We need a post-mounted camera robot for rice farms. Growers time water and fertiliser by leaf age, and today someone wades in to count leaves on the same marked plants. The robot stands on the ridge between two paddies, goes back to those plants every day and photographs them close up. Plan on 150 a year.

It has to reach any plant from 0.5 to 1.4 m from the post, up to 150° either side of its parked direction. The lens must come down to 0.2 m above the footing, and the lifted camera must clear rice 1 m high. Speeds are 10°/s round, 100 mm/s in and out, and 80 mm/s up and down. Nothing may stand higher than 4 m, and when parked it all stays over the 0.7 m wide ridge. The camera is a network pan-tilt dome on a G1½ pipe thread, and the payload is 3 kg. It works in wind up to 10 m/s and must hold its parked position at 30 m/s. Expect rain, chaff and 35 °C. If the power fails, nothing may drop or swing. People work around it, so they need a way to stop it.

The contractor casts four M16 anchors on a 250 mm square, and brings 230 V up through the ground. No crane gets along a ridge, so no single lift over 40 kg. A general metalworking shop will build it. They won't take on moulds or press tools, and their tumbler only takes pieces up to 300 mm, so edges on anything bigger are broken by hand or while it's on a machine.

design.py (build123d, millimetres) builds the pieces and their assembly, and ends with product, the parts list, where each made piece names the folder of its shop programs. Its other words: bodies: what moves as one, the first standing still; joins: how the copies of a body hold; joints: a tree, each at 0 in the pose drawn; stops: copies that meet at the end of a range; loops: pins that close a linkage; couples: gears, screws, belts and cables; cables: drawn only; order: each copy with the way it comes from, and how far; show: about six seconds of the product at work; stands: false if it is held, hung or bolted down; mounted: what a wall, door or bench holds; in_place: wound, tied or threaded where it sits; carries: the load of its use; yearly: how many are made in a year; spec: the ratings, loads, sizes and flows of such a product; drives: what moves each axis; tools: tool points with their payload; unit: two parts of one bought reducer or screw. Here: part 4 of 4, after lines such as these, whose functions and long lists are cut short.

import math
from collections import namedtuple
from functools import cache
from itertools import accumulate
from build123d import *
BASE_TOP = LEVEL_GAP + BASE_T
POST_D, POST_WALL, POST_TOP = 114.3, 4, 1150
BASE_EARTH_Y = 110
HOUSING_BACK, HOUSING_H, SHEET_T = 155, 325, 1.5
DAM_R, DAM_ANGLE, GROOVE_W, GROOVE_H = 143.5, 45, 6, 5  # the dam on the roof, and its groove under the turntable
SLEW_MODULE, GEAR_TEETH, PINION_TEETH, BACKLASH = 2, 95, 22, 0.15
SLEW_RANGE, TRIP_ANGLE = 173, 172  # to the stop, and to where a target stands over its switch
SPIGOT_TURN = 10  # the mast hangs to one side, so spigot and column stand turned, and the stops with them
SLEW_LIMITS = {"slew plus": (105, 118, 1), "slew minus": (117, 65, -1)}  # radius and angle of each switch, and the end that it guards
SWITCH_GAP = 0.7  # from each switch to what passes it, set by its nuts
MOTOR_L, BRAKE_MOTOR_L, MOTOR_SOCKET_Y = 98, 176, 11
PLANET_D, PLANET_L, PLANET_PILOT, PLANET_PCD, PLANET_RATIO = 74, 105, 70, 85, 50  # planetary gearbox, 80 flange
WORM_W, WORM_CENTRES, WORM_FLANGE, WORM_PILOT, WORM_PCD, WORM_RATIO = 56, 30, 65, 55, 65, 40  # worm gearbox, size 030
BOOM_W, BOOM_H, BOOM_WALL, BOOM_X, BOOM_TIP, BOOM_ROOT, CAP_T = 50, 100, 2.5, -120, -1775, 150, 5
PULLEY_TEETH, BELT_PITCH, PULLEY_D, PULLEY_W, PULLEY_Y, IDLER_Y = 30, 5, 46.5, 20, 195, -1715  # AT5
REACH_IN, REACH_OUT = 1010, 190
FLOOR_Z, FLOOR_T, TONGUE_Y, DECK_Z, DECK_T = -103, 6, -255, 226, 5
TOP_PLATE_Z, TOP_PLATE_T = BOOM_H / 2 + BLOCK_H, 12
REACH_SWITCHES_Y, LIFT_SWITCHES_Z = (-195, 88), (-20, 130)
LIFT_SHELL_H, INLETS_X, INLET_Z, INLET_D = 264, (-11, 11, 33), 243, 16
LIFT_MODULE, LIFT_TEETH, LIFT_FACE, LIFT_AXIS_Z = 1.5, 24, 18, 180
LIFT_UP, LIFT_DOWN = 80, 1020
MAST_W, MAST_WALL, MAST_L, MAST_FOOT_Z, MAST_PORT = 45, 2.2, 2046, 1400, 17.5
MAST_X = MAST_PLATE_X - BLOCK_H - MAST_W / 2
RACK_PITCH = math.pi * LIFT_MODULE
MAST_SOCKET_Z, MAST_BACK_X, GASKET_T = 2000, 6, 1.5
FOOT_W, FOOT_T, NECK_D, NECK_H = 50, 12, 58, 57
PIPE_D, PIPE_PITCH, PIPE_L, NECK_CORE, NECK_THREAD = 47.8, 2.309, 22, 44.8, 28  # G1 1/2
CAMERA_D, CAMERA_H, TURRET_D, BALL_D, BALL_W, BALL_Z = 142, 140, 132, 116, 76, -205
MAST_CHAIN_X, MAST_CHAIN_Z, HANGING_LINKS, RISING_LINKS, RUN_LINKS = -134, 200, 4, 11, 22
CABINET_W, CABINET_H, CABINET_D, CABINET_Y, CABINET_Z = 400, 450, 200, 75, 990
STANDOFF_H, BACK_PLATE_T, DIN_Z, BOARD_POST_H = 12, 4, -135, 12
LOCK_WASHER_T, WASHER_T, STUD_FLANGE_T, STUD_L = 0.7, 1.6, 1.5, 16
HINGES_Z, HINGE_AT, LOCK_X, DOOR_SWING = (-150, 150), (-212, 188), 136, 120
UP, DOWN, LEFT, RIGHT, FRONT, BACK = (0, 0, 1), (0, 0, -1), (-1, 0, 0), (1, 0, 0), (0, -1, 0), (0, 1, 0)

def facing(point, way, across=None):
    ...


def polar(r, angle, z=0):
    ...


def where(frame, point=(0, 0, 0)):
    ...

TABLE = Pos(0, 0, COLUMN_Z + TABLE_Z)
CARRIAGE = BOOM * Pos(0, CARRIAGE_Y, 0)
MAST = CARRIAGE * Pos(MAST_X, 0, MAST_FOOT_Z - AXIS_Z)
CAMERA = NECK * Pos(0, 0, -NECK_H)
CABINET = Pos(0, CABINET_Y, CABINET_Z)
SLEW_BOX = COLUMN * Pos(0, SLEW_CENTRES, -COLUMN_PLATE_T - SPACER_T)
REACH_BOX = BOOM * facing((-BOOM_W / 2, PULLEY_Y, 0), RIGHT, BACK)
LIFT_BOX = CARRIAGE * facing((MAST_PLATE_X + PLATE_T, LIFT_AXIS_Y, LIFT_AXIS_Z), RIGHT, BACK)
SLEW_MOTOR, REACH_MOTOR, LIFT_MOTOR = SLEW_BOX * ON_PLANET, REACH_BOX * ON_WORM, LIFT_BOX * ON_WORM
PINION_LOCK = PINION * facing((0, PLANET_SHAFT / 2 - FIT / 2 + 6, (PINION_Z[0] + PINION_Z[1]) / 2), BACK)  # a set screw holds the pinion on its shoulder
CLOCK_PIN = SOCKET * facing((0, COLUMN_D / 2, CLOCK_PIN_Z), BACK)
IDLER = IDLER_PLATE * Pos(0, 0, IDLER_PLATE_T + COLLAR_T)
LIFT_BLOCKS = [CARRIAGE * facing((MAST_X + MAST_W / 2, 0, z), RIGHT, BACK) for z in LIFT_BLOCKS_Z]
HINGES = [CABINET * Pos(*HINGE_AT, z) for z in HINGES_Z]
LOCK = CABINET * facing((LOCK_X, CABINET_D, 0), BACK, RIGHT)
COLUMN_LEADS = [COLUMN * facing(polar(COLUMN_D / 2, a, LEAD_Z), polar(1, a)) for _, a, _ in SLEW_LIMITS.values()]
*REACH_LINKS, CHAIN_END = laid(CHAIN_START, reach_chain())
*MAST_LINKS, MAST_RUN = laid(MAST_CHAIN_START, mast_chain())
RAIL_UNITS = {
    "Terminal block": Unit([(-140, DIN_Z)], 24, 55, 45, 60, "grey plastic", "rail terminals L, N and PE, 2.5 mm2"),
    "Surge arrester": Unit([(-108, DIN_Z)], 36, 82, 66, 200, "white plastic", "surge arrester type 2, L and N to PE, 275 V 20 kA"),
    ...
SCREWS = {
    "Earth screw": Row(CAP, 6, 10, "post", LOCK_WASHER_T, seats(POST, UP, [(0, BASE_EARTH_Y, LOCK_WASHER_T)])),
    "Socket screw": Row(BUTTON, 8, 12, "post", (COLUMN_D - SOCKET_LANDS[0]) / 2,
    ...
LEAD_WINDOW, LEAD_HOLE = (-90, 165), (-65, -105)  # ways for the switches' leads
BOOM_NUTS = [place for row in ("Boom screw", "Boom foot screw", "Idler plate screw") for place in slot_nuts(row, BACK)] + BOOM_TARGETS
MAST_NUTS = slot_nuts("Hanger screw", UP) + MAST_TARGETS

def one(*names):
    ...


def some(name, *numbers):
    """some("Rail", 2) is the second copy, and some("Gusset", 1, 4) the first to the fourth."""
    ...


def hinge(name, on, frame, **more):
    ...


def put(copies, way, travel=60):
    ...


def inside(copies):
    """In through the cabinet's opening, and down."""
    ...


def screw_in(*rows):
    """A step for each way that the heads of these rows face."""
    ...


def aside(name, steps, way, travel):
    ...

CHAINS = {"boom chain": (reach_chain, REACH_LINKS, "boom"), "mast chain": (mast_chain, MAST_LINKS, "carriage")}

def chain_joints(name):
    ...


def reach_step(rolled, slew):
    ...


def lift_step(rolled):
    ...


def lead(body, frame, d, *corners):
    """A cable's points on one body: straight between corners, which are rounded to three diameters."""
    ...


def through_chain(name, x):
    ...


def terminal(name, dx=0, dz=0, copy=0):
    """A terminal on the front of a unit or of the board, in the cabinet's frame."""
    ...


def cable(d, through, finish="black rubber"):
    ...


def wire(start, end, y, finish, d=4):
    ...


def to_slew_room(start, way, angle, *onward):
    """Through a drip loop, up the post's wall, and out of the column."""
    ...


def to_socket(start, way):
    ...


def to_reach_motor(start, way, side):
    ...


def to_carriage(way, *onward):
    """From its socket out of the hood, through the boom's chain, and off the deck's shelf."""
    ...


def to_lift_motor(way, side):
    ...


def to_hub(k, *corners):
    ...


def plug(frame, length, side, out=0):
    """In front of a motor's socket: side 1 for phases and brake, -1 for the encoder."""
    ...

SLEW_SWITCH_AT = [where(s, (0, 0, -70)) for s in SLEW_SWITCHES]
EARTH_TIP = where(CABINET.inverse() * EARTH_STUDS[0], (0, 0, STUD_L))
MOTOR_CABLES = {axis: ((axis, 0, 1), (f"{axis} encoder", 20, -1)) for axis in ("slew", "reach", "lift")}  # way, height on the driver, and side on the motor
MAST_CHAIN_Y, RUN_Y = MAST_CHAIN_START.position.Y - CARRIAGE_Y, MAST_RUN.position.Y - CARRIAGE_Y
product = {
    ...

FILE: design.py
    "joins": [
        *[[a, b, "weld"] for a, b in [one("Post", "Base plate"), one("Post spigot", "Post"), one("Column", "Column plate"), one("Column socket", "Column"),
                                      one("Slew housing", "Housing floor"), one("Slew housing", "Housing roof"), one("Roof dam", "Housing roof"),
                                      one("Guard rim", "Guard floor"), one("Chain tray", "Hood"), one("Shell lid", "Reach shell"),
                                      ["Shell lid-2", "Lift shell-1"], one("Cabinet rim", "Cabinet"), one("Earth stud", "Cabinet"), ["Earth stud-2", "Door-1"]]],
        *[[copy, other, "weld"] for name, count, others in (("Gusset", 4, one("Post", "Base plate")), ("Hood end", 2, one("Hood")),
                                                            ("Hinge pin half", 2, one("Cabinet")), ("Hinge eye half", 2, one("Door")), ("Plate standoff", 4, one("Cabinet")))
          for copy in some(name, 1, count) for other in others],
        *[[copy, f"{other}-1", "press"] for name, count, other in (
            ("Clocking pin", 1, "Post spigot"), ("Stop sleeve", 1, "Stop post"), ("Dowel", 2, "Turntable"), ("Slew target", 2, "Turntable"), ("Slew dog", 1, "Turntable"),
            ("Plate dowel", 2, "Top plate"), ("Bearing outer", 2, "Idler"), ("Clinch nut", 3, "Carriage cover"), ("Board standoff", 4, "Back plate"), ("Duct", 1, "Cabinet"),
            ("Hood grommet", 1, "Hood"), ("Shell grommet", 3, "Lift shell"), ("Column grommet", 2, "Column"), ("Floor grommet", 1, "Carriage floor"))
          for copy in some(name, 1, count)],
        *[[copy, "Hood-1", "press"] for copy in some("Clinch nut", 4, 5)],
        *[[f"Hinge pin-{k}", f"Hinge pin half-{k}", "press"] for k in (1, 2)],
        *[[f"{name}-1", "DIN rail-1", "snap"] for name in RAIL_UNITS],
        *[[f"U-bolt-{k}", "Post-1", "clamp"] for k in (1, 2)],
        ["Door seal-1", "Door-1", "glue"],
    ],
    # The controller slews past the cabinet only with the mast raised and the carriage at least 25 off its inner stop, and parks with the carriage drawn in.
    # The slew works from -160 to 180 degrees. Each end has its own switch, which stays tripped from there to the stop; the plus one is also home.
    "joints": [
        {**hinge("slew", "post", TABLE, range=[SPIGOT_TURN - SLEW_RANGE, SPIGOT_TURN + SLEW_RANGE]), "moves": "boom"},
        {"name": "reach", "type": "slide", "on": "boom", "moves": "carriage", "at": where(CARRIAGE, (0, 0, TOP_PLATE_Z)), "axis": FRONT, "range": [-REACH_IN, REACH_OUT]},
        {"name": "lift", "type": "slide", "on": "carriage", "moves": "mast", "at": where(LIFT_BLOCKS[0]), "axis": UP, "range": [-LIFT_DOWN, LIFT_UP]},
        hinge("pan", "mast", CAMERA * Pos(0, 0, -120), range=[-180, 180]),
        hinge("tilt", "pan", CAMERA * facing((0, 0, BALL_Z), RIGHT), range=[0, 90]),
        hinge("slew pinion", "post", SLEW_BOX), hinge("slew rotor", "post", SLEW_MOTOR),
        hinge("pulley", "boom", REACH_BOX), hinge("reach rotor", "boom", REACH_MOTOR), hinge("idler", "boom", IDLER),
        hinge("lift pinion", "carriage", LIFT_BOX), hinge("lift rotor", "carriage", LIFT_MOTOR),
        hinge("door", "post", HINGES[0], range=[0, DOOR_SWING], after={"lock": 90}, holds_by="hand"),
        hinge("lock", "door", LOCK, range=[0, 90], holds_by=one("Lock cam", "Cabinet rim")),
        *chain_joints("boom chain"), *chain_joints("mast chain"),
    ],
    "loops": [{"between": [f"{name} {len(CHAINS[name][1])}", body], "at": where(end), "axis": RIGHT}
              for name, body, end in (("boom chain", "carriage", CHAIN_END), ("mast chain", "mast", MAST_RUN))],
    "couples": [
        {"follows": "slew pinion", "drive": "slew", "ratio": -GEAR_TEETH / PINION_TEETH, "between": one("Slew pinion", "Ring gear")},
        {"follows": "slew rotor", "drive": "slew pinion", "ratio": PLANET_RATIO, "between": one("Planetary input", "Planetary output"), "unit": True},
        {"follows": "pulley", "drive": "reach", "ratio": 360 / (PULLEY_TEETH * BELT_PITCH), "between": one("Pulley", "Belt jaw"), "belt": "Belt-1"},
        {"follows": "idler", "drive": "pulley", "between": one("Idler", "Pulley"), "belt": "Belt-1"},
        {"follows": "reach rotor", "drive": "pulley", "ratio": WORM_RATIO, "between": one("Worm", "Worm wheel"), "unit": True},
        {"follows": "lift pinion", "drive": "lift", "ratio": -360 / (LIFT_TEETH * RACK_PITCH), "between": one("Lift pinion", "Rack")},
        {"follows": "lift rotor", "drive": "lift pinion", "ratio": WORM_RATIO, "between": ["Worm-2", "Worm wheel-2"], "unit": True},
    ],
    "stops": [
        *[{"joint": "slew", "at": SPIGOT_TURN + end * SLEW_RANGE, "between": one("Slew dog", "Stop sleeve")} for end in (1, -1)],
        {"joint": "reach", "at": REACH_OUT, "between": ["Top plate-1", "Buffer-1"]}, {"joint": "reach", "at": -REACH_IN, "between": ["Top plate-1", "Buffer-2"]},
        {"joint": "lift", "at": LIFT_UP, "between": ["Buffer-3", "Carriage floor-1"]}, {"joint": "lift", "at": -LIFT_DOWN, "between": ["Buffer-4", "Deck-1"]},
    ],
    # The drivers' current limits hold each drive to its peak. Slew, 216:1: the peak is 70 N m and 3.4 kN at the gearbox; the brake slips at 430 N m, which is 100 N m
    # Reach and lift: the peaks are 8 and 11 N m at the worm gearboxes, whose lead angle of 5 degrees holds carriage and mast without power.
    "drives": [
        {"joint": "slew", "by": one("Brake motor", "Brake motor rotor"), "rated": 150, "peak": 300, "speed": 10, "brake": True},
        {"joint": "reach", "by": one("Reach motor", "Reach motor rotor"), "rated": 150, "peak": 325, "speed": 100},
        {"joint": "lift", "by": ["Brake motor-2", "Brake motor rotor-2"], "rated": 250, "peak": 600, "speed": 80, "brake": True},
        {"joint": "pan", "by": one("Camera housing", "Camera turret"), "rated": 0.3, "peak": 0.5, "speed": 60},
        {"joint": "tilt", "by": one("Camera turret", "Camera ball"), "rated": 0.2, "peak": 0.3, "speed": 40},
    ],
    "tools": [{"on": "Camera neck-1", "at": where(CAMERA, (0, 0, BALL_Z)), "payload_kg": 3}],
    # 230 V, 2.5 A: ground cable, terminals, surge arrester, breaker, both supplies. The earth core goes to its own stud, and from there to the arrester (6 mm2), the motor supply,
    # the door and the base plate (16 mm2).
    # 48 V, 7.3 A: motor supply, contactor, three stepper drivers. Each motor has an 8 mm cable for phases and brake (7 x 0.75 mm2, 6 A peak) and a screened 6 mm one for its encoder.
    # 24 V, 4.2 A: control supply to the board, image computer, router, power injector and fan, and through the stop button to the contactor's coil.
    # The fan moves 30 m3/h through both filters, which keeps the cabinet's 87 W of losses within 7 K of the air outside.
    # The board gives step, direction and enable to each driver, and switches both brakes (0.3 A each) from the stop button's side, through a fuse of their own, so that a stop closes them.
    # Its inputs: the two slew limits on leads of their own, the four reach and lift limits through the carriage's hub, the drivers' alarms and the stop button.
    # Camera, 48 V 0.6 A: a network cable from the injector through both chains and down the mast. The computer talks to the board by RS-485.
    # The cables in the post are made for a twist of 180 degrees a metre. Those in the chains plug in under the hood; they are TPE chain cables that bend to 5 diameters, the network's to 7.5.
    # Live and neutral, or plus and minus, are drawn as one line, and the bought units' plugs and gaskets are left out.
    "cables": [
        cable(8, lead("post", CABINET, 8, (-20, 330, 5 - CABINET_Z), (-10, 200, 5 - CABINET_Z), (-10, 200, -740), (70, 180, -650), (90, 160, -540), (20, 120, -420),
                      (20, 120, -190), (-140, 150, -170), (-140, 150, DIN_Z - 15), terminal("Terminal block", 0, -15))),
        cable(3, lead("post", CABINET, 3, terminal("Terminal block", -8, -22), (-148, 120, DIN_Z - 22), EARTH_TIP), "green plastic"),
        cable(3, lead("post", CABINET, 3, EARTH_TIP, (-150, 120, -195), (-165, 140, -120)) + lead("door", CABINET, 3, (-150, 160, -170), (-150, CABINET_D - SHEET_T - STUD_L, -170)),
              "green plastic"),
        cable(5, lead("post", CABINET, 5, EARTH_TIP, (-150, 120, -192), (-100, 100, -192), (-15, 120, -192), (-15, 120, -290), (0, POST_D / 2 + 8 - CABINET_Y, -450),
                      (0, POST_D / 2 + 8 - CABINET_Y, -900),
                      (0, BASE_EARTH_Y - CABINET_Y, BASE_TOP + 7 - CABINET_Z)), "green plastic"),
        cable(5, lead("post", CABINET, 5, terminal("Surge arrester", 0, -33), (-108, 112, DIN_Z - 33), (-150, 120, DIN_Z - 40), EARTH_TIP), "green plastic"),
        cable(3, lead("post", CABINET, 3, terminal("Motor supply", -93, -30), (-138, 135, 105), (-150, 135, -160), EARTH_TIP), "green plastic"),
        wire(terminal("Terminal block", 0, 18), terminal("Surge arrester", -9, 30), 110, "brown plastic"),
        wire(terminal("Surge arrester", 9, 30), terminal("Breaker", 0, -30), 110, "brown plastic"),
        wire(terminal("Breaker", 0, 30), terminal("Control supply", -20, -30), 118, "brown plastic"),
        wire(terminal("Breaker", 9, 30), terminal("Motor supply", -85, -30), 126, "brown plastic"),
        wire(terminal("Motor supply", 80, -30), terminal("Contactor", -8, 30), 126, "red plastic"),
        *[wire(terminal("Contactor", 4 * k, -30), terminal("Stepper driver", 0, -40, k), 110 + 8 * k, "red plastic") for k in range(3)],
        *[wire(terminal(axis), terminal("Stepper driver", 0, 40, k), 110 + 8 * k, "grey plastic") for k, axis in enumerate(("slew", "reach", "lift"))],
        # The brake leads join the brake cores of the motor cables, where these part from the phases in front of the driver.
        *[wire(terminal("brakes"), terminal("Stepper driver", 0, 0, k), 134, "#7a3fa0 plastic", 3) for k in (0, 2)],
        *[wire(terminal("Control supply", 10 * k - 15, 30), end, 110 + 6 * k, "#7a3fa0 plastic", 3)
          for k, end in enumerate((terminal("supply"), terminal("Image computer", -20, -30), terminal("Power injector", 0, 30), terminal("Router", 0, 30)))],
        cable(3, lead("post", CABINET, 3, terminal("Control supply", 25, -30), (10, 138, DIN_Z - 30), (75, 138, DIN_Z - 30), (75, 138, 38 - CABINET_H / 2)), "#7a3fa0 plastic"),
        *[cable(3, lead("post", CABINET, 3, start, (start[0], 140, start[2]), (-120, 140, 60 + 5 * k), (45 - CABINET_W / 2, 140, 55 + 5 * k)), "yellow plastic")
          for k, start in enumerate((terminal("Control supply", 25, 30), terminal("Contactor", 10, 30), terminal("stop")))],
        wire(terminal("bus"), terminal("Image computer", 0, -30), 100, "grey plastic"),
        wire(terminal("Image computer", 20, -30), terminal("Router", 0, 10), 120, "grey plastic", 5),
        wire(terminal("Power injector", 0, -20), terminal("Router", 0, -10), 115, "grey plastic", 5),
        cable(3, lead("post", CABINET, 3, terminal("Router", 0, -30), (115, 120, DIN_Z - 30), (-60, 120, -180), (-60, 120, 12 - CABINET_H / 2))),
        *[to_slew_room(terminal("Stepper driver", 0, dz, 0), way, SLEW_LIMITS["slew minus"][1], *[plug(SLEW_MOTOR, BRAKE_MOTOR_L, side, out) for out in (45, 0)])
          for way, dz, side in MOTOR_CABLES["slew"]],
        *[to_slew_room(terminal("slew switches"), way, angle, (*tail[:2], tail[2] - 50), tail) for (way, (_, angle, _)), tail in zip(SLEW_LIMITS.items(), SLEW_SWITCH_AT)],
        *[to_reach_motor(terminal("Stepper driver", 0, dz, 1), way, side) for way, dz, side in MOTOR_CABLES["reach"]],
        *[to_socket(terminal("Stepper driver", 0, dz, 2), way) for way, dz, _ in MOTOR_CABLES["lift"]],
        to_socket(terminal("carriage switches"), "hub"), to_socket(terminal("Power injector", 0, 5), "camera"),
        *[to_lift_motor(way, side) for way, _, side in MOTOR_CABLES["lift"]],
        cable(6, to_carriage("hub", (INLETS_X[2], -60, INLET_Z), (INLETS_X[2], 42, INLET_Z), (45, 42, 215), (45, 42, 104), (36, -35, 102))),
        cable(6, to_carriage("camera", (-40, -65, 262), (-115, -60, 280), (MAST_CHAIN_X, MAST_CHAIN_Y, 278), (MAST_CHAIN_X, MAST_CHAIN_Y, 20)) + through_chain("mast chain", 0)
              + lead("mast", MAST, 6, (MAST_CHAIN_X - MAST_X, RUN_Y, MAST_SOCKET_Z - 100), (MAST_CHAIN_X - MAST_X, RUN_Y, MAST_SOCKET_Z), (MAST_BACK_X, RUN_Y - 10, MAST_SOCKET_Z),
                     (MAST_BACK_X, MAST_W / 2 + 14, MAST_SOCKET_Z))),
        # This lead is long enough to be drawn out of the foot. The camera's sealed coupler, 20 x 70, lies on it inside the mast, and is left out.
        cable(6, lead("mast", MAST, 6, (MAST_BACK_X, MAST_W / 2 - 9, MAST_SOCKET_Z), (MAST_BACK_X, -6, MAST_SOCKET_Z), (0, 0, PIPE_L - FOOT_T - NECK_H))),
        *[to_hub(k, (0, y, -BOOM_H / 2 - SWITCH_GAP - 70), (0, y, FLOOR_Z - 38), (LEAD_HOLE[0] + 5 * k - 2.5, LEAD_HOLE[1], FLOOR_Z - 38)) for k, y in enumerate(REACH_SWITCHES_Y)],
        *[to_hub(2 + k, (MAST_X, -MAST_W / 2 - SWITCH_GAP - 70, z), (MAST_X, -112, z)) for k, z in enumerate(LIFT_SWITCHES_Z)],
    ],
    "order": [
        # Foot and post
        put(some("Anchor", 1, 4), UP), put(some("Levelling nut", 1, 4), UP), put(some("Anchor washer", 5, 8), UP),
        *aside("foot", [put(one("Base plate"), UP), put(one("Post"), UP), *[put(some("Gusset", k + 1), polar(1, 45 + 90 * k), 110) for k in range(4)],
                        put(one("Post spigot"), UP), put(one("Clocking pin"), CLOCK_PIN.z_axis.direction)], UP, 60),
        put(some("Anchor washer", 1, 4), UP), put(some("Anchor nut", 1, 4), UP), put(some("Anchor lock nut", 1, 4), UP), put(some("Earth washer", 3), UP), *screw_in("Earth screw"),
        # Slew. The column's plate is machined between the two welds, and the socket's weld is dressed flush.
        *aside("column", [put(one("Column"), UP), put(one("Column plate"), UP), put(one("Column socket"), DOWN),
                          *[put(some("Column grommet", k + 1), place.z_axis.direction) for k, place in enumerate(COLUMN_LEADS)]], UP, 150), *screw_in("Socket screw"),
        put(some("Switch", 1, 2), UP, 80), put(some("Switch nut", 1, 2), UP), put(some("Switch nut", 7, 8), DOWN, 35),
        put(one("Stop post"), UP), *screw_in("Stop post screw"), put(one("Stop sleeve"), UP),
        *aside("guard", [put(one("Guard floor"), UP), put(one("Guard rim"), UP)], UP, 60), *screw_in("Guard screw"),
        put(one("Bearing seat"), UP), put(one("Slew ring inner", "Slew ring outer"), UP), *screw_in("Ring screw"), put(one("Ring gear"), UP),
        *aside("turntable", [put(one("Turntable"), UP), put(some("Dowel", 1, 2), UP), put(some("Slew target", 1, 2) + one("Slew dog"), DOWN)], UP, 60),
        *[{"put": some("Turntable screw", k + 1), "path": [[0, 0, -90], [3 * seat.position.X, 3 * seat.position.Y, 0]]} for k, seat in enumerate(SCREWS["Turntable screw"].seats)],
        {"group": "slew drive", "steps": [put(one("Planetary case", "Planetary input", "Planetary output"), UP), put(one("Brake motor", "Brake motor rotor"), DOWN),
                                          *screw_in("Slew motor screw"),
                                          put(one("Gearbox spacer"), UP), put(one("Slew pinion"), UP), put(one("Pinion screw"), PINION_LOCK.z_axis.direction)]},
        {"put": ["@slew drive"], "path": [[0, 0, -50], list(polar(150, 90 + SPIGOT_TURN))]},
        *[{"put": some("Slew gearbox screw", *pair), "path": [[0, 0, -40], list(polar(way * 120, SPIGOT_TURN))]} for pair, way in (((2, 3), -1), ((1,), 1), ((4,), 1))],
        {"group": "slew housing", "steps": [put(one("Slew housing"), UP), put(one("Housing floor"), DOWN), put(one("Housing roof"), UP), put(one("Roof dam"), UP)]},
        {"put": ["@slew housing"], "path": [[0, 0, -GROOVE_H], list(polar(240, 90 + SPIGOT_TURN))]}, *screw_in("Housing screw"),
        # Head and boom
        *aside("head", [put(one("Head base"), UP), put(one("Head web"), UP), *screw_in("Web screw")], UP, 60), *screw_in("Head screw"),
        put(one("Cable clamp"), UP), *screw_in("Cable clamp screw"),
        *aside("plug bracket", [put(one("Plug bracket"), UP), put(some("Panel socket", 1, 4), FRONT)], UP, 60), *screw_in("Plug bracket screw"),
        *aside("boom", [put(one("Boom"), UP), *[put(some("Boom nut", k + 1), FRONT, round(place.position.Y - BOOM_TIP + 20))
                                                for k, place in sorted(enumerate(BOOM_NUTS), key=lambda nut: -nut[1].position.Y)],
                        put(some("Boom target screw", 1, 2), DOWN), put(one("Rail"), UP), *screw_in("Boom rail screw"), put(some("Guide block", 2), FRONT, 520),
                        put(some("Guide block", 1), FRONT, 520),
                        put(one("Boom cap"), FRONT), *screw_in("Boom cap screw")], UP, 120),
        *screw_in("Boom screw"), put(some("Boom foot screw", 1, 4), DOWN, 90),
        *aside("reach drive", [put(one("Worm case", "Worm", "Worm wheel"), UP), put(one("Reach motor", "Reach motor rotor"), UP), *screw_in("Reach motor screw")], RIGHT, 160),
        *screw_in("Reach gearbox screw"),
        *aside("reach shaft", [put(one("Reach shaft"), UP), put(one("Reach key"), BACK)], LEFT, 100), put(one("Pulley"), RIGHT), put(one("Shaft washer"), RIGHT),
        *screw_in("Pulley screw"),
        put(one("Idler plate"), RIGHT), put(one("Idler guard"), RIGHT), *screw_in("Idler guard screw"),
        *aside("idler", [put(one("Idler"), UP), put(one("Bearing inner", "Bearing outer"), LEFT), put(one("Idler spacer"), RIGHT),
                         put(["Bearing inner-2", "Bearing outer-2"], RIGHT), put(one("Idler axle"), LEFT)], RIGHT, 60),
        put(one("Idler washer"), RIGHT), *screw_in("Idler screw"),
        # The belt is laid over both wheels while the idler plate is slid back
        {"put": one("Belt"), "in_place": "wound"}, *screw_in("Tension screw", "Idler plate screw"),
        # Carriage
        *aside("top plate", [put(one("Top plate"), UP), put(some("Plate dowel", 1, 2), LEFT), put(one("Belt block"), DOWN), *screw_in("Belt block screw")], UP, 80), *screw_in("Reach block screw"),
        put(one("Belt jaw"), RIGHT), *screw_in("Jaw screw"), put(one("Switch hub"), UP), *screw_in("Hub screw"),
        *[step for k, way in ((1, BACK), (2, FRONT)) for step in aside(f"stop {k}", [put(some("Stop block", k), UP), put(some("Buffer", k), way)], UP, 60)],
        *screw_in("Boom stop screw"),
        *aside("mast plate", [put(one("Mast plate"), UP), put(some("Guide block", 3, 4), LEFT), *screw_in("Lift block screw"),
                              *aside("lift drive", [put(["Worm case-2", "Worm-2", "Worm wheel-2"], UP), put(["Brake motor-2", "Brake motor rotor-2"], UP),
                                                    *screw_in("Lift motor screw")], RIGHT, 60), *screw_in("Lift gearbox screw"),
                              *aside("lift switches", [put(one("Switch bracket"), UP), put(some("Switch", 5, 6), FRONT, 80), put(some("Switch nut", 5, 6), BACK),
                                                       put(some("Switch nut", 11, 12), FRONT)], LEFT, 80), *screw_in("Bracket screw")], LEFT, 120),
        *screw_in("Mast plate screw"),
        *aside("lift pinion", [put(one("Lift pinion"), UP), put(one("Lift key"), BACK)], LEFT, 140), put(some("Shaft washer", 2), RIGHT, 20), *screw_in("Lift pinion screw"),
        put(one("Side plate"), RIGHT), *screw_in("Side plate screw"), put(one("Boom guide"), DOWN, 80), *screw_in("Guide screw"),
        *aside("floor", [put(one("Carriage floor"), UP), put(one("Floor grommet"), UP), put(some("Switch", 3, 4), DOWN, 80), put(some("Switch nut", 3, 4), UP),
                         put(some("Switch nut", 9, 10), DOWN)], DOWN, 80), *screw_in("Floor screw"),
        # Mast
        *aside("mast", [put(one("Mast"), UP), *[put(some("Mast nut", k + 1), UP, round(MAST_FOOT_Z + MAST_L - place.position.Z + 20))
                                                for k, place in sorted(enumerate(MAST_NUTS), key=lambda nut: nut[1].position.Z)],
                        put(some("Mast target screw", 1, 2), FRONT), put(some("Rail", 2), RIGHT), *screw_in("Mast rail screw")], UP, 800),
        put(one("Rack"), RIGHT, 20), *screw_in("Rack screw"),
        *aside("cover", [put(one("Carriage cover"), UP), put(some("Clinch nut", 1, 3), BACK, 20)], LEFT, 200), *screw_in("Cover screw", "Cover clip screw"),
        {"put": one("Deck"), "path": [[0, 0, 215], [200, 0, 0]]}, *screw_in("Deck screw"),
        *aside("lift shell", [put(one("Lift shell"), UP), put(some("Shell lid", 2), UP), put(some("Shell grommet", 1, 3), FRONT)], UP, 220), *screw_in("Lift shell screw"),
        put(one("Mast wiper"), LEFT, 90), *screw_in("Wiper screw"),
        *[step for k, way in ((3, UP), (4, DOWN)) for step in aside(f"stop {k}", [put(some("Stop block", k), UP), put(some("Buffer", k), way)], BACK, 60)],
        *screw_in("Mast stop screw"),
        put(some("Panel socket", 5), BACK), *screw_in("Mast clip screw"), put(one("Mast gasket"), UP), put(one("Mast cap"), UP), *screw_in("Mast cap screw"),
        put(one("Mast foot"), DOWN), *screw_in("Mast foot screw"),
        *aside("camera", [put(one("Camera housing", "Camera turret", "Camera ball"), DOWN), put(one("Camera neck"), UP), put(one("Neck set screw"), BACK)], DOWN, 60),
        *screw_in("Neck screw"),
        # Hood and chains
        *aside("hood", [put(one("Hood"), UP), put(some("Hood end", 1), FRONT), put(some("Hood end", 2), BACK), put(one("Chain tray"), RIGHT),
                        put(some("Clinch nut", 4, 5), DOWN, 180), put(one("Hood grommet"), RIGHT)], UP, 260),
        *screw_in("Hood screw", "Skirt screw"),
        *aside("reach shell", [put(one("Reach shell"), UP), put(one("Shell lid"), UP)], UP, 260), *screw_in("Reach shell screw"),
        put(one("Boom chain start"), UP), *screw_in("Tray screw"), put(one("Chain glider"), UP), *screw_in("Glider screw"), put(one("Boom chain end"), UP), *screw_in("Shelf screw"),
        put(one("Anchor plate"), FRONT), *screw_in("Anchor plate screw"), put(one("Mast chain start"), LEFT), *screw_in("Chain anchor screw"),
        put(one("Chain hanger"), LEFT), *screw_in("Hanger screw"), put(one("Mast chain end"), BACK), *screw_in("Chain top screw"),
        # The links come as two chains, whose side plates spring over the pins of the end brackets.
        *[{"put": [link], "in_place": "opened"} for link in some("Boom chain link", 1, len(REACH_LINKS)) + some("Mast chain link", 1, len(MAST_LINKS))],
        # Cabinet
        *aside("cabinet", [
            put(one("Cabinet"), UP), put(one("Cabinet rim"), BACK), put(some("Hinge pin half", 1, 2), LEFT), put(some("Plate standoff", 1, 4), BACK, 200),
            inside(one("Earth stud")), inside(one("Earth washer")), inside(one("Earth nut")),
            put(some("Saddle", 1, 2), FRONT), put(some("Sealing washer", 1, 4), BACK, 200), *screw_in("Saddle screw"), put(one("Duct"), BACK),
            put(one("Mains gland", "Antenna", "Gland"), DOWN), inside(some("Mains gland nut", 1, 2) + one("Gland nut")),
            *aside("back plate", [put(one("Back plate"), UP), put(some("Board standoff", 1, 4), FRONT), put(one("DIN rail"), BACK), *screw_in("DIN rail screw"),
                                  put(one(*RAIL_UNITS), BACK),
                                  put(one("Motor supply", "Image computer") + some("Stepper driver", 1, 3), BACK), *screw_in("Unit screw"), put(one("Control board"), BACK),
                                  *screw_in("Board screw")], BACK, 200),
            *screw_in("Back plate screw"), put(one("Stop button"), LEFT), put(some("Panel nut", 2), RIGHT), put(one("Filter fan"), DOWN), put(one("Outlet filter"), LEFT),
            {"put": some("Filter screw", 1, 4), "path": [[0, 0, 42], [0, 150, 0]]}, {"put": some("Filter screw", 5, 8), "path": [[40, 0, 0], [0, 150, 0]]}], BACK, 60),
        put(some("U-bolt", 1, 2), FRONT, 140), *[{"put": some("U-bolt nut", 1, 4)[k::2], "path": [[0, 12.5, 0], [way * 160, 0, 0]]} for k, way in enumerate((-1, 1))],
        {"group": "door", "steps": [put(one("Door"), UP), put(some("Hinge eye half", 1, 2), LEFT),
                                    *[put(some(name, 2), FRONT) for name in ("Earth stud", "Earth washer", "Earth nut")], put(one("Door seal"), FRONT),
                                    put(one("Lock body", "Lock spindle"), BACK), put(one("Panel nut"), FRONT), put(one("Lock cam"), FRONT), *screw_in("Lock screw")]},
        # The door is set on its hinges and pinned while it stands open, and then shut and locked.
        {"put": ["@door"], "path": [[0, 0, 11], [-6.5, 0, 0], [0, 100, 0]]}, put(some("Hinge pin", 1, 2), UP),
    ],
    "show": [
        *[reach_step(k, -15 * k) for k in range(1, 6)], *[lift_step(k) for k in range(1, 7)],
        {"move": {"pan": 120, "tilt": 60}, "seconds": 0.8}, {"move": {"pan": 0, "tilt": 0}, "seconds": 0.6},
        *[lift_step(k) for k in reversed(range(6))], *[reach_step(k, -15 * k) for k in reversed(range(5))],
    ],
    "carries": [{"on": one("Camera neck"), "newtons": 30}],
    "stands": False,
    # The anchors go on 300 down into the footing
    "mounted": one("Base plate") + some("Anchor", 1, 4),
    "spec": {"grams": 94000, "volts": 230, "watts": 450, "mates": [["Camera neck-1", "G1 1/2"]]},
}
